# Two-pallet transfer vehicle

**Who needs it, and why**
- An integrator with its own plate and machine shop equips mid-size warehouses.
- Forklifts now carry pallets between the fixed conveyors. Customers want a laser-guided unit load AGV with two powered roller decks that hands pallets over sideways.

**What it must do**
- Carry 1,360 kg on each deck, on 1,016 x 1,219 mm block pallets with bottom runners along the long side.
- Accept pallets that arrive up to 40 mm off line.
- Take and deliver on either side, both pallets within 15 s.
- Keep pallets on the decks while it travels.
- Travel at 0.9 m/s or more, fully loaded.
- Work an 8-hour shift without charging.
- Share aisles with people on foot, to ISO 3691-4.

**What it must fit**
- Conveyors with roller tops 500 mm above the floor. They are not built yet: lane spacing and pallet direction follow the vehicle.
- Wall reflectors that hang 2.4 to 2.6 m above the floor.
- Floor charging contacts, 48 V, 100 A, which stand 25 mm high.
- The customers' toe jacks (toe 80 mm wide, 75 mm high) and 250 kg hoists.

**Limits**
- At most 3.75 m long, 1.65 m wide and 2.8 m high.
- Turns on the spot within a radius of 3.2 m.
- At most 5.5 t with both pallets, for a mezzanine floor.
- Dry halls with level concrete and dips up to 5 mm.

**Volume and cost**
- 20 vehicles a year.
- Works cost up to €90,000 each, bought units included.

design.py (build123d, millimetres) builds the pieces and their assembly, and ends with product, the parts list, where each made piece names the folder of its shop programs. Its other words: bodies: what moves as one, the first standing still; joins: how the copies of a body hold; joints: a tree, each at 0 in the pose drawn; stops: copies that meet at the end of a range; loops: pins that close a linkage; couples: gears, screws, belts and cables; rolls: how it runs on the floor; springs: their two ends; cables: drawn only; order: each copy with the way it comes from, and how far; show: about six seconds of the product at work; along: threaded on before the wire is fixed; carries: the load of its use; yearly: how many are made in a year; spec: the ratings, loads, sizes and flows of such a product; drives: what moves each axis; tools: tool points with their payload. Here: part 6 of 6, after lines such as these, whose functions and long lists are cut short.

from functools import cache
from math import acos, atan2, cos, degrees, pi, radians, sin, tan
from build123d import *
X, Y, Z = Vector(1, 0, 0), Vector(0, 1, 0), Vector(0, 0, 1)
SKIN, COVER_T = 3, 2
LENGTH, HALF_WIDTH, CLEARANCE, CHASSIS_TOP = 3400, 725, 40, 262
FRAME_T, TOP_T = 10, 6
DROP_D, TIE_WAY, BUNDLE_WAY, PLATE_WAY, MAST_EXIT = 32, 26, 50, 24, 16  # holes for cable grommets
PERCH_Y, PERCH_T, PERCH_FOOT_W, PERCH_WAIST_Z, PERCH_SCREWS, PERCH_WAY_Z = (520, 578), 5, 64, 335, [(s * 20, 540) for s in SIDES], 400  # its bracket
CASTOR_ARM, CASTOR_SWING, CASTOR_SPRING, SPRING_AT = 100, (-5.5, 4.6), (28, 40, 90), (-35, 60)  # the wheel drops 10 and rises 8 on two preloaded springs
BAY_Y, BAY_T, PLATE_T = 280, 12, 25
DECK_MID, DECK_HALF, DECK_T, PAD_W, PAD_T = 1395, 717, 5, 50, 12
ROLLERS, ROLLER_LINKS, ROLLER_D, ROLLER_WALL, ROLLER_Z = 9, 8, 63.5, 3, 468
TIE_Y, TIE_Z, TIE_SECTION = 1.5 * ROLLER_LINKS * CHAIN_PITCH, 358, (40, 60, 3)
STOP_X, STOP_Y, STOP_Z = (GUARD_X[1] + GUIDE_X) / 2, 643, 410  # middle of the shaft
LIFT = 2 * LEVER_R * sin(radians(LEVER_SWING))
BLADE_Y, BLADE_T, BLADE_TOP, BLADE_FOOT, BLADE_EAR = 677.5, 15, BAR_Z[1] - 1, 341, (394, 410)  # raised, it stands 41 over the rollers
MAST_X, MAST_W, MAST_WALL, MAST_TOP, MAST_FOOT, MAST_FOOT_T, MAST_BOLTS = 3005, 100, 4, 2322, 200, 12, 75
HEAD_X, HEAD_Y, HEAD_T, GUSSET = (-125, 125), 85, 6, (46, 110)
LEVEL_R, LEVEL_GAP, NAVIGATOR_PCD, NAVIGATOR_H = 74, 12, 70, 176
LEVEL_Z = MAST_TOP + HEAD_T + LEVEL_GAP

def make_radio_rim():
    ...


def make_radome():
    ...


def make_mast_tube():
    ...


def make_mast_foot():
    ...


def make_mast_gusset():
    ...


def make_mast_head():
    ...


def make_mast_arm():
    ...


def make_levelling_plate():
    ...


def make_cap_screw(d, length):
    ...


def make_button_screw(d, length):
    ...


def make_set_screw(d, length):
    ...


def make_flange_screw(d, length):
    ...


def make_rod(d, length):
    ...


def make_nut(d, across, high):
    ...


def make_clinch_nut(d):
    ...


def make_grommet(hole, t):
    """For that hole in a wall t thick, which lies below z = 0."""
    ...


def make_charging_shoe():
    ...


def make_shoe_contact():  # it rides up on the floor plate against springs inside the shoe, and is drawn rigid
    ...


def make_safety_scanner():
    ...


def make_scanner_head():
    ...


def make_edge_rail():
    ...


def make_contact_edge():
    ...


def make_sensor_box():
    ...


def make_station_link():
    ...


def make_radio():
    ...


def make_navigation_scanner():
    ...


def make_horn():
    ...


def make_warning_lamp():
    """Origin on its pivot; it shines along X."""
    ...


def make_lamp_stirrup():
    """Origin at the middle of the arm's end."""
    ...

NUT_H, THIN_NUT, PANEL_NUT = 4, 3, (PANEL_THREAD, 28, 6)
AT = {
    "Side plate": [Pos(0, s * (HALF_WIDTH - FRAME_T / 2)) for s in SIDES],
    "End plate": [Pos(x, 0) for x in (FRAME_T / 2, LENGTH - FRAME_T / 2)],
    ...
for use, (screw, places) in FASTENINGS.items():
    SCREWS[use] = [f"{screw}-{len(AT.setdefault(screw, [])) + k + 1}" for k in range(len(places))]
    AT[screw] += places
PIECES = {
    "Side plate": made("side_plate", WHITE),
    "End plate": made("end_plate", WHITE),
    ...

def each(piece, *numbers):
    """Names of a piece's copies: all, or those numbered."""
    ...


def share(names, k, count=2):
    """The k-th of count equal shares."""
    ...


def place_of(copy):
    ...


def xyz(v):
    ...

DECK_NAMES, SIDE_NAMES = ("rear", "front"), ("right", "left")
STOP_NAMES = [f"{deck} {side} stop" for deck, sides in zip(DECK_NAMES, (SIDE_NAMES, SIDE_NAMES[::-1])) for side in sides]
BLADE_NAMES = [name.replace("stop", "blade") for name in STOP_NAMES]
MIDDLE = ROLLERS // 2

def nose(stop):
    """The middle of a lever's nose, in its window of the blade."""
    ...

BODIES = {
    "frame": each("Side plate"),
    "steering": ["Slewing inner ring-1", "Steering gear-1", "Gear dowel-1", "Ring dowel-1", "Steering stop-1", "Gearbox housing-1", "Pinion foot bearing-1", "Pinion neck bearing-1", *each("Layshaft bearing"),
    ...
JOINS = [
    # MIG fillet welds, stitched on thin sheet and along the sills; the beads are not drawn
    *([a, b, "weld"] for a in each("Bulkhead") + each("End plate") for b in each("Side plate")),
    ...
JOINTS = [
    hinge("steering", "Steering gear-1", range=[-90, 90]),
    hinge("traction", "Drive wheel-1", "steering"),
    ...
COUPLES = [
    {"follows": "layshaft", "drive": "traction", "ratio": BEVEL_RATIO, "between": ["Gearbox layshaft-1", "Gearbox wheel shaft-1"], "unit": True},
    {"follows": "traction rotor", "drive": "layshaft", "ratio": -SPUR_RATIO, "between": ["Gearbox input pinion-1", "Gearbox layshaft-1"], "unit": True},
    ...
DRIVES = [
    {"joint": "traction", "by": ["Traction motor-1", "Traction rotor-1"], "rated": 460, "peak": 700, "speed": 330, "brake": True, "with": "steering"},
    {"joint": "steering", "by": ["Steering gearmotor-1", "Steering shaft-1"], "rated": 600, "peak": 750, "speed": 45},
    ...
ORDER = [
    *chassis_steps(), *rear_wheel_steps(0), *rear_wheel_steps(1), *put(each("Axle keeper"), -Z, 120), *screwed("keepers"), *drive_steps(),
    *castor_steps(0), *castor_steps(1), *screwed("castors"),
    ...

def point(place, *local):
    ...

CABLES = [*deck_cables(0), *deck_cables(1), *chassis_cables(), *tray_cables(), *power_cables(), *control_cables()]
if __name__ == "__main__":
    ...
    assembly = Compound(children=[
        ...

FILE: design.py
        *[at * make_radio_rim() for at in AT["Radio rim"]],  # Radio rim
        *[at * make_radome() for at in AT["Radome"]],  # Radome
        *[at * make_radio() for at in AT["Radio"]],  # Radio
        *[at * make_mast_tube() for at in AT["Mast tube"]],  # Mast tube
        *[at * make_mast_foot() for at in AT["Mast foot"]],  # Mast foot
        *[at * make_mast_gusset() for at in AT["Mast gusset"]],  # Mast gusset
        *[at * make_mast_head() for at in AT["Mast head"]],  # Mast head
        *[at * make_mast_arm() for at in AT["Mast arm"]],  # Mast arm
        *[at * make_levelling_plate() for at in AT["Levelling plate"]],  # Levelling plate
        *[at * make_rod(6, 30) for at in AT["Levelling stud"]],  # Levelling stud
        *[at * make_nut(6, 10, THIN_NUT) for at in AT["Levelling nut"]],  # Levelling nut
        *[at * make_navigation_scanner() for at in AT["Navigation scanner"]],  # Navigation scanner
        *[at * make_horn() for at in AT["Horn"]],  # Horn
        *[at * make_warning_lamp() for at in AT["Warning lamp"]],  # Warning lamp
        *[at * make_lamp_stirrup() for at in AT["Lamp stirrup"]],  # Lamp stirrup
        *[at * make_safety_scanner() for at in AT["Safety scanner"]],  # Safety scanner
        *[at * make_scanner_head() for at in AT["Scanner head"]],  # Scanner head
        *[at * make_edge_rail() for at in AT["Edge rail"]],  # Edge rail
        *[at * make_contact_edge() for at in AT["Contact edge"]],  # Contact edge
        *[at * make_sensor_box() for at in AT["Sensor box"]],  # Sensor box
        *[at * make_station_link() for at in AT["Station link"]],  # Station link
        *[at * make_grommet(DROP_D, COVER_T) for at in AT["Floor grommet"]],  # Floor grommet
        *[at * make_grommet(DROP_D, COVER_T + TOP_T) for at in AT["Trunk grommet"]],  # Trunk grommet
        *[at * make_grommet(TIE_WAY, DECK_T) for at in AT["Tie grommet"]],  # Tie grommet
        *[at * make_grommet(PLATE_WAY, TIE_SECTION[2]) for at in AT["Tube grommet"]],  # Tube grommet
        *[at * make_grommet(BUNDLE_WAY, DECK_T) for at in AT["Web grommet"]],  # Web grommet
        *[at * make_grommet(PLATE_WAY, TOP_T) for at in AT["Plate grommet"]],  # Plate grommet
        *[at * make_grommet(PLATE_WAY, PERCH_T) for at in AT["Bracket grommet"]],  # Bracket grommet
        *[at * make_grommet(PLATE_WAY, SKIN) for at in AT["Roof grommet"]],  # Roof grommet
        *[at * make_grommet(MAST_EXIT, MAST_WALL) for at in AT["Mast grommet"]],  # Mast grommet
        *[at * make_grommet(BUNDLE_WAY, BAY_T) for at in AT["Cheek grommet"]],  # Cheek grommet
        *[at * make_grommet(BUNDLE_WAY, PLATE_T) for at in AT["Riser grommet"]],  # Riser grommet
        *[at * make_clinch_nut(6) for at in AT["Clinch nut M6"]],  # Clinch nut M6
        *[at * make_clinch_nut(8) for at in AT["Clinch nut M8"]],  # Clinch nut M8
        *[at * make_charging_shoe() for at in AT["Charging shoe"]],  # Charging shoe
        *[at * make_shoe_contact() for at in AT["Shoe contact"]],  # Shoe contact
        *[at * make_button_screw(5, 8) for at in AT["Button screw M5x8"]],  # Button screw M5x8
        *[at * make_button_screw(5, 16) for at in AT["Button screw M5x16"]],  # Button screw M5x16
        *[at * make_button_screw(6, 8) for at in AT["Button screw M6x8"]],  # Button screw M6x8
        *[at * make_button_screw(6, 10) for at in AT["Button screw M6x10"]],  # Button screw M6x10
        *[at * make_button_screw(8, 20) for at in AT["Button screw M8x20"]],  # Button screw M8x20
        *[at * make_cap_screw(3, 8) for at in AT["Cap screw M3x8"]],  # Cap screw M3x8
        *[at * make_cap_screw(3, 12) for at in AT["Cap screw M3x12"]],  # Cap screw M3x12
        *[at * make_cap_screw(4, 10) for at in AT["Cap screw M4x10"]],  # Cap screw M4x10
        *[at * make_cap_screw(4, 16) for at in AT["Cap screw M4x16"]],  # Cap screw M4x16
        *[at * make_cap_screw(4, 30) for at in AT["Cap screw M4x30"]],  # Cap screw M4x30
        *[at * make_cap_screw(5, 10) for at in AT["Cap screw M5x10"]],  # Cap screw M5x10
        *[at * make_cap_screw(5, 30) for at in AT["Cap screw M5x30"]],  # Cap screw M5x30
        *[at * make_cap_screw(5, 35) for at in AT["Cap screw M5x35"]],  # Cap screw M5x35
        *[at * make_cap_screw(5, 55) for at in AT["Cap screw M5x55"]],  # Cap screw M5x55
        *[at * make_cap_screw(6, 10) for at in AT["Cap screw M6x10"]],  # Cap screw M6x10
        *[at * make_cap_screw(6, 16) for at in AT["Cap screw M6x16"]],  # Cap screw M6x16
        *[at * make_cap_screw(6, 30) for at in AT["Cap screw M6x30"]],  # Cap screw M6x30
        *[at * make_cap_screw(6, 65) for at in AT["Cap screw M6x65"]],  # Cap screw M6x65
        *[at * make_cap_screw(6, 70) for at in AT["Cap screw M6x70"]],  # Cap screw M6x70
        *[at * make_cap_screw(8, 25) for at in AT["Cap screw M8x25"]],  # Cap screw M8x25
        *[at * make_cap_screw(10, 16) for at in AT["Cap screw M10x16"]],  # Cap screw M10x16
        *[at * make_cap_screw(10, 25) for at in AT["Cap screw M10x25"]],  # Cap screw M10x25
        *[at * make_cap_screw(10, 30) for at in AT["Cap screw M10x30"]],  # Cap screw M10x30
        *[at * make_cap_screw(10, 35) for at in AT["Cap screw M10x35"]],  # Cap screw M10x35
        *[at * make_cap_screw(12, 20) for at in AT["Cap screw M12x20"]],  # Cap screw M12x20
        *[at * make_cap_screw(12, 30) for at in AT["Cap screw M12x30"]],  # Cap screw M12x30
        *[at * make_cap_screw(12, 35) for at in AT["Cap screw M12x35"]],  # Cap screw M12x35
        *[at * make_cap_screw(12, 40) for at in AT["Cap screw M12x40"]],  # Cap screw M12x40
        *[at * make_cap_screw(12, 45) for at in AT["Cap screw M12x45"]],  # Cap screw M12x45
        *[at * make_flange_screw(10, 20) for at in AT["Flange screw M10x20"]],  # Flange screw M10x20
        *[at * make_flange_screw(10, 25) for at in AT["Flange screw M10x25"]],  # Flange screw M10x25
        *[at * make_set_screw(5, 10) for at in AT["Set screw M5x10"]],  # Set screw M5x10
        *[at * make_set_screw(8, 16) for at in AT["Set screw M8x16"]],  # Set screw M8x16
    ])

PAYLOAD = 1360  # kg on each deck, on a 1016 x 1219 block pallet whose bottom runners lie lengthwise, across the rollers; stringer pallets ride on a slave board
RIGHT_STOPS, LEFT_STOPS = ([name for name in STOP_NAMES if side in name] for side in SIDE_NAMES)
STOP_LOAD = 3780  # N: the rollers at the deck drive's peak torque

product = {
    "name": "Dual roller-deck unit load AGV",
    "yearly": 20,
    "pieces": PIECES,
    "bodies": BODIES,
    "joins": JOINS,
    "joints": JOINTS,
    "stops": [{"joint": name, "at": at, "between": [f"Stop blade-{k + 1}", f"Stop block-{k + 1}"]} for k, name in enumerate(BLADE_NAMES) for at in (0, LIFT)],
    "loops": [{"between": [blade, STOP_NAMES[k]], "type": "slot", "at": xyz(nose(k)), "axis": xyz(X), "along": xyz(Y)} for k, blade in enumerate(BLADE_NAMES)],
    "couples": COUPLES,
    "drives": DRIVES,
    "tools": [{"on": axle, "at": xyz(place_of(axle).position + Z * ROLLER_D / 2), "payload_kg": PAYLOAD} for axle in each("Roller axle")[MIDDLE::ROLLERS]],
    "carries": [{"on": share(each("Roller tube"), k), "newtons": round(9.81 * PAYLOAD)} for k in range(2)],
    # Each castor presses with 1.2 kN, and 0.1 kN more for each mm. Of the empty vehicle the drive wheel keeps 12 kN, and 10.7 kN in a dip of 8; its brake needs 9.5 kN.
    # A pallet on the front deck's last roller stands only 30 outside the wheels' outline; at worst the vehicle leans 1 degree, onto a castor's posts
    "springs": [{"copy": name, "from": [f"{side} castor arm", xyz(point(place_of(name), 0, 0, 0))], "to": [f"{side} castor", xyz(point(place_of(name), 0, 0, CASTOR_SPRING[2]))]}
                for k, side in enumerate(SIDE_NAMES) for name in share(each("Castor spring"), k)],
    "rolls": {"along": [1, 0, 0], "driven_by": "traction", "wheels": [
        ["traction", "Drive tyre-1"], *([f"{side} wheel", f"Rear tyre-{k + 1}"] for k, side in enumerate(SIDE_NAMES)), *([f"{side} castor wheel", f"Castor wheel-{k + 1}"] for k, side in enumerate(SIDE_NAMES))]},
    # 48 V rail: two 24 V batteries in series, 35 mm2: on each tray a 160 A fuse and a plug - isolator - two drive contactors in series - traction controller (120 A at peak torque).
    #   The first contactor closes unloaded; the precharge unit then fills the controllers across the second before that closes.
    #   Behind both, the 50 A branch fuse and a 10 mm2 bus feed the three motor controllers. The charging shoe (100 A, 25 mm2) passes the charge contactor and its 100 A fuse
    #   to the isolator's battery side. With the isolator off, neither battery nor charger reaches the vehicle, and the charge contactor drops with the control rail.
    # 24 V control rail: converter, 15 A, behind the isolator and the 16 A branch fuse. Its fused outputs feed vehicle controller, safety controller and IO module, and each of these its own sensors and lamps.
    # 24 V stop rail: stop converter, 10 A, behind both drive contactors and the 10 A branch fuse. It feeds the H-bridges of each deck board (3.9 A at peak torque, 5 A fuse).
    # Every cable is drawn as one sheath for all its cores, without its ties and plug housings
    # Traction motor (3 x 16 mm2) and the first A and B pair of its encoder: traction controller. The second A and B pair and the brake: safety controller.
    # Rear deck, front deck and steering gearmotors, with the decks' brakes (4 x 4 mm2): motor controllers 1, 2 and 3. The steering motor's encoder: motor controller 3.
    # Steering encoder: safety controller, which checks it against the motor's, hands it on to the vehicle controller, and picks the scanners' fields by direction, speed and angle.
    #   Beyond 20 degrees of steering it holds the wheel to 0.3 m/s, so that a flank stops within 180 sideways.
    # Load-stop actuators with their up and down switches: the deck's sensor box - trunk - deck board - IO module, which also feeds these sensors.
    # Stop buttons, contact edges, safety scanners and steering limit switches: safety controller, two channels. It drops the traction brake, the safe torque off inputs of all four
    #   controllers, the precharge relay, the charge contactor and both drive contactors, whose mirror contacts it reads. Either drive contactor cuts all eight drives; the stops stay as they stand.
    # Navigation scanner, radio, terminal, display and pendant socket: vehicle controller. Horn, beacon, spot lamp, push buttons and both hood fans: IO module.
    #   The fans run whenever the control rail is live, and the charge contactor closes only while both tachos turn.
    "cables": CABLES,
    "order": ORDER,
    "show": [
        {"move": {"traction": 360, **dict.fromkeys(RIGHT_STOPS, 90)}, "seconds": 1.5},
        {"move": {"rear deck": 270, "front deck": -270}, "seconds": 1, "steady": True},
        {"move": dict.fromkeys(LEFT_STOPS, 90), "seconds": 1.3},
        {"move": {"steering": 90, **dict.fromkeys(RIGHT_STOPS, 0)}, "seconds": 2},
        {"move": {"rear deck": 540, "front deck": -540}, "seconds": 1, "steady": True},
    ],
    "spec": {
        "grams": 2200000,
        "size": [LENGTH, None, LEVEL_Z + HEAD_T + NAVIGATOR_H],
        "volts": 48,
        "watts": 1200,  # mean over a shift: 80% of the 12 kWh that the cells give at that rate lasts 8 hours
        "run_hours": 8,
        "loads": [{"on": "Stop blade-2", "newtons": STOP_LOAD, "way": xyz(Y), "at": [STOP_X, BLADE_Y - BLADE_T / 2, BLADE_TOP]}],
    },
}
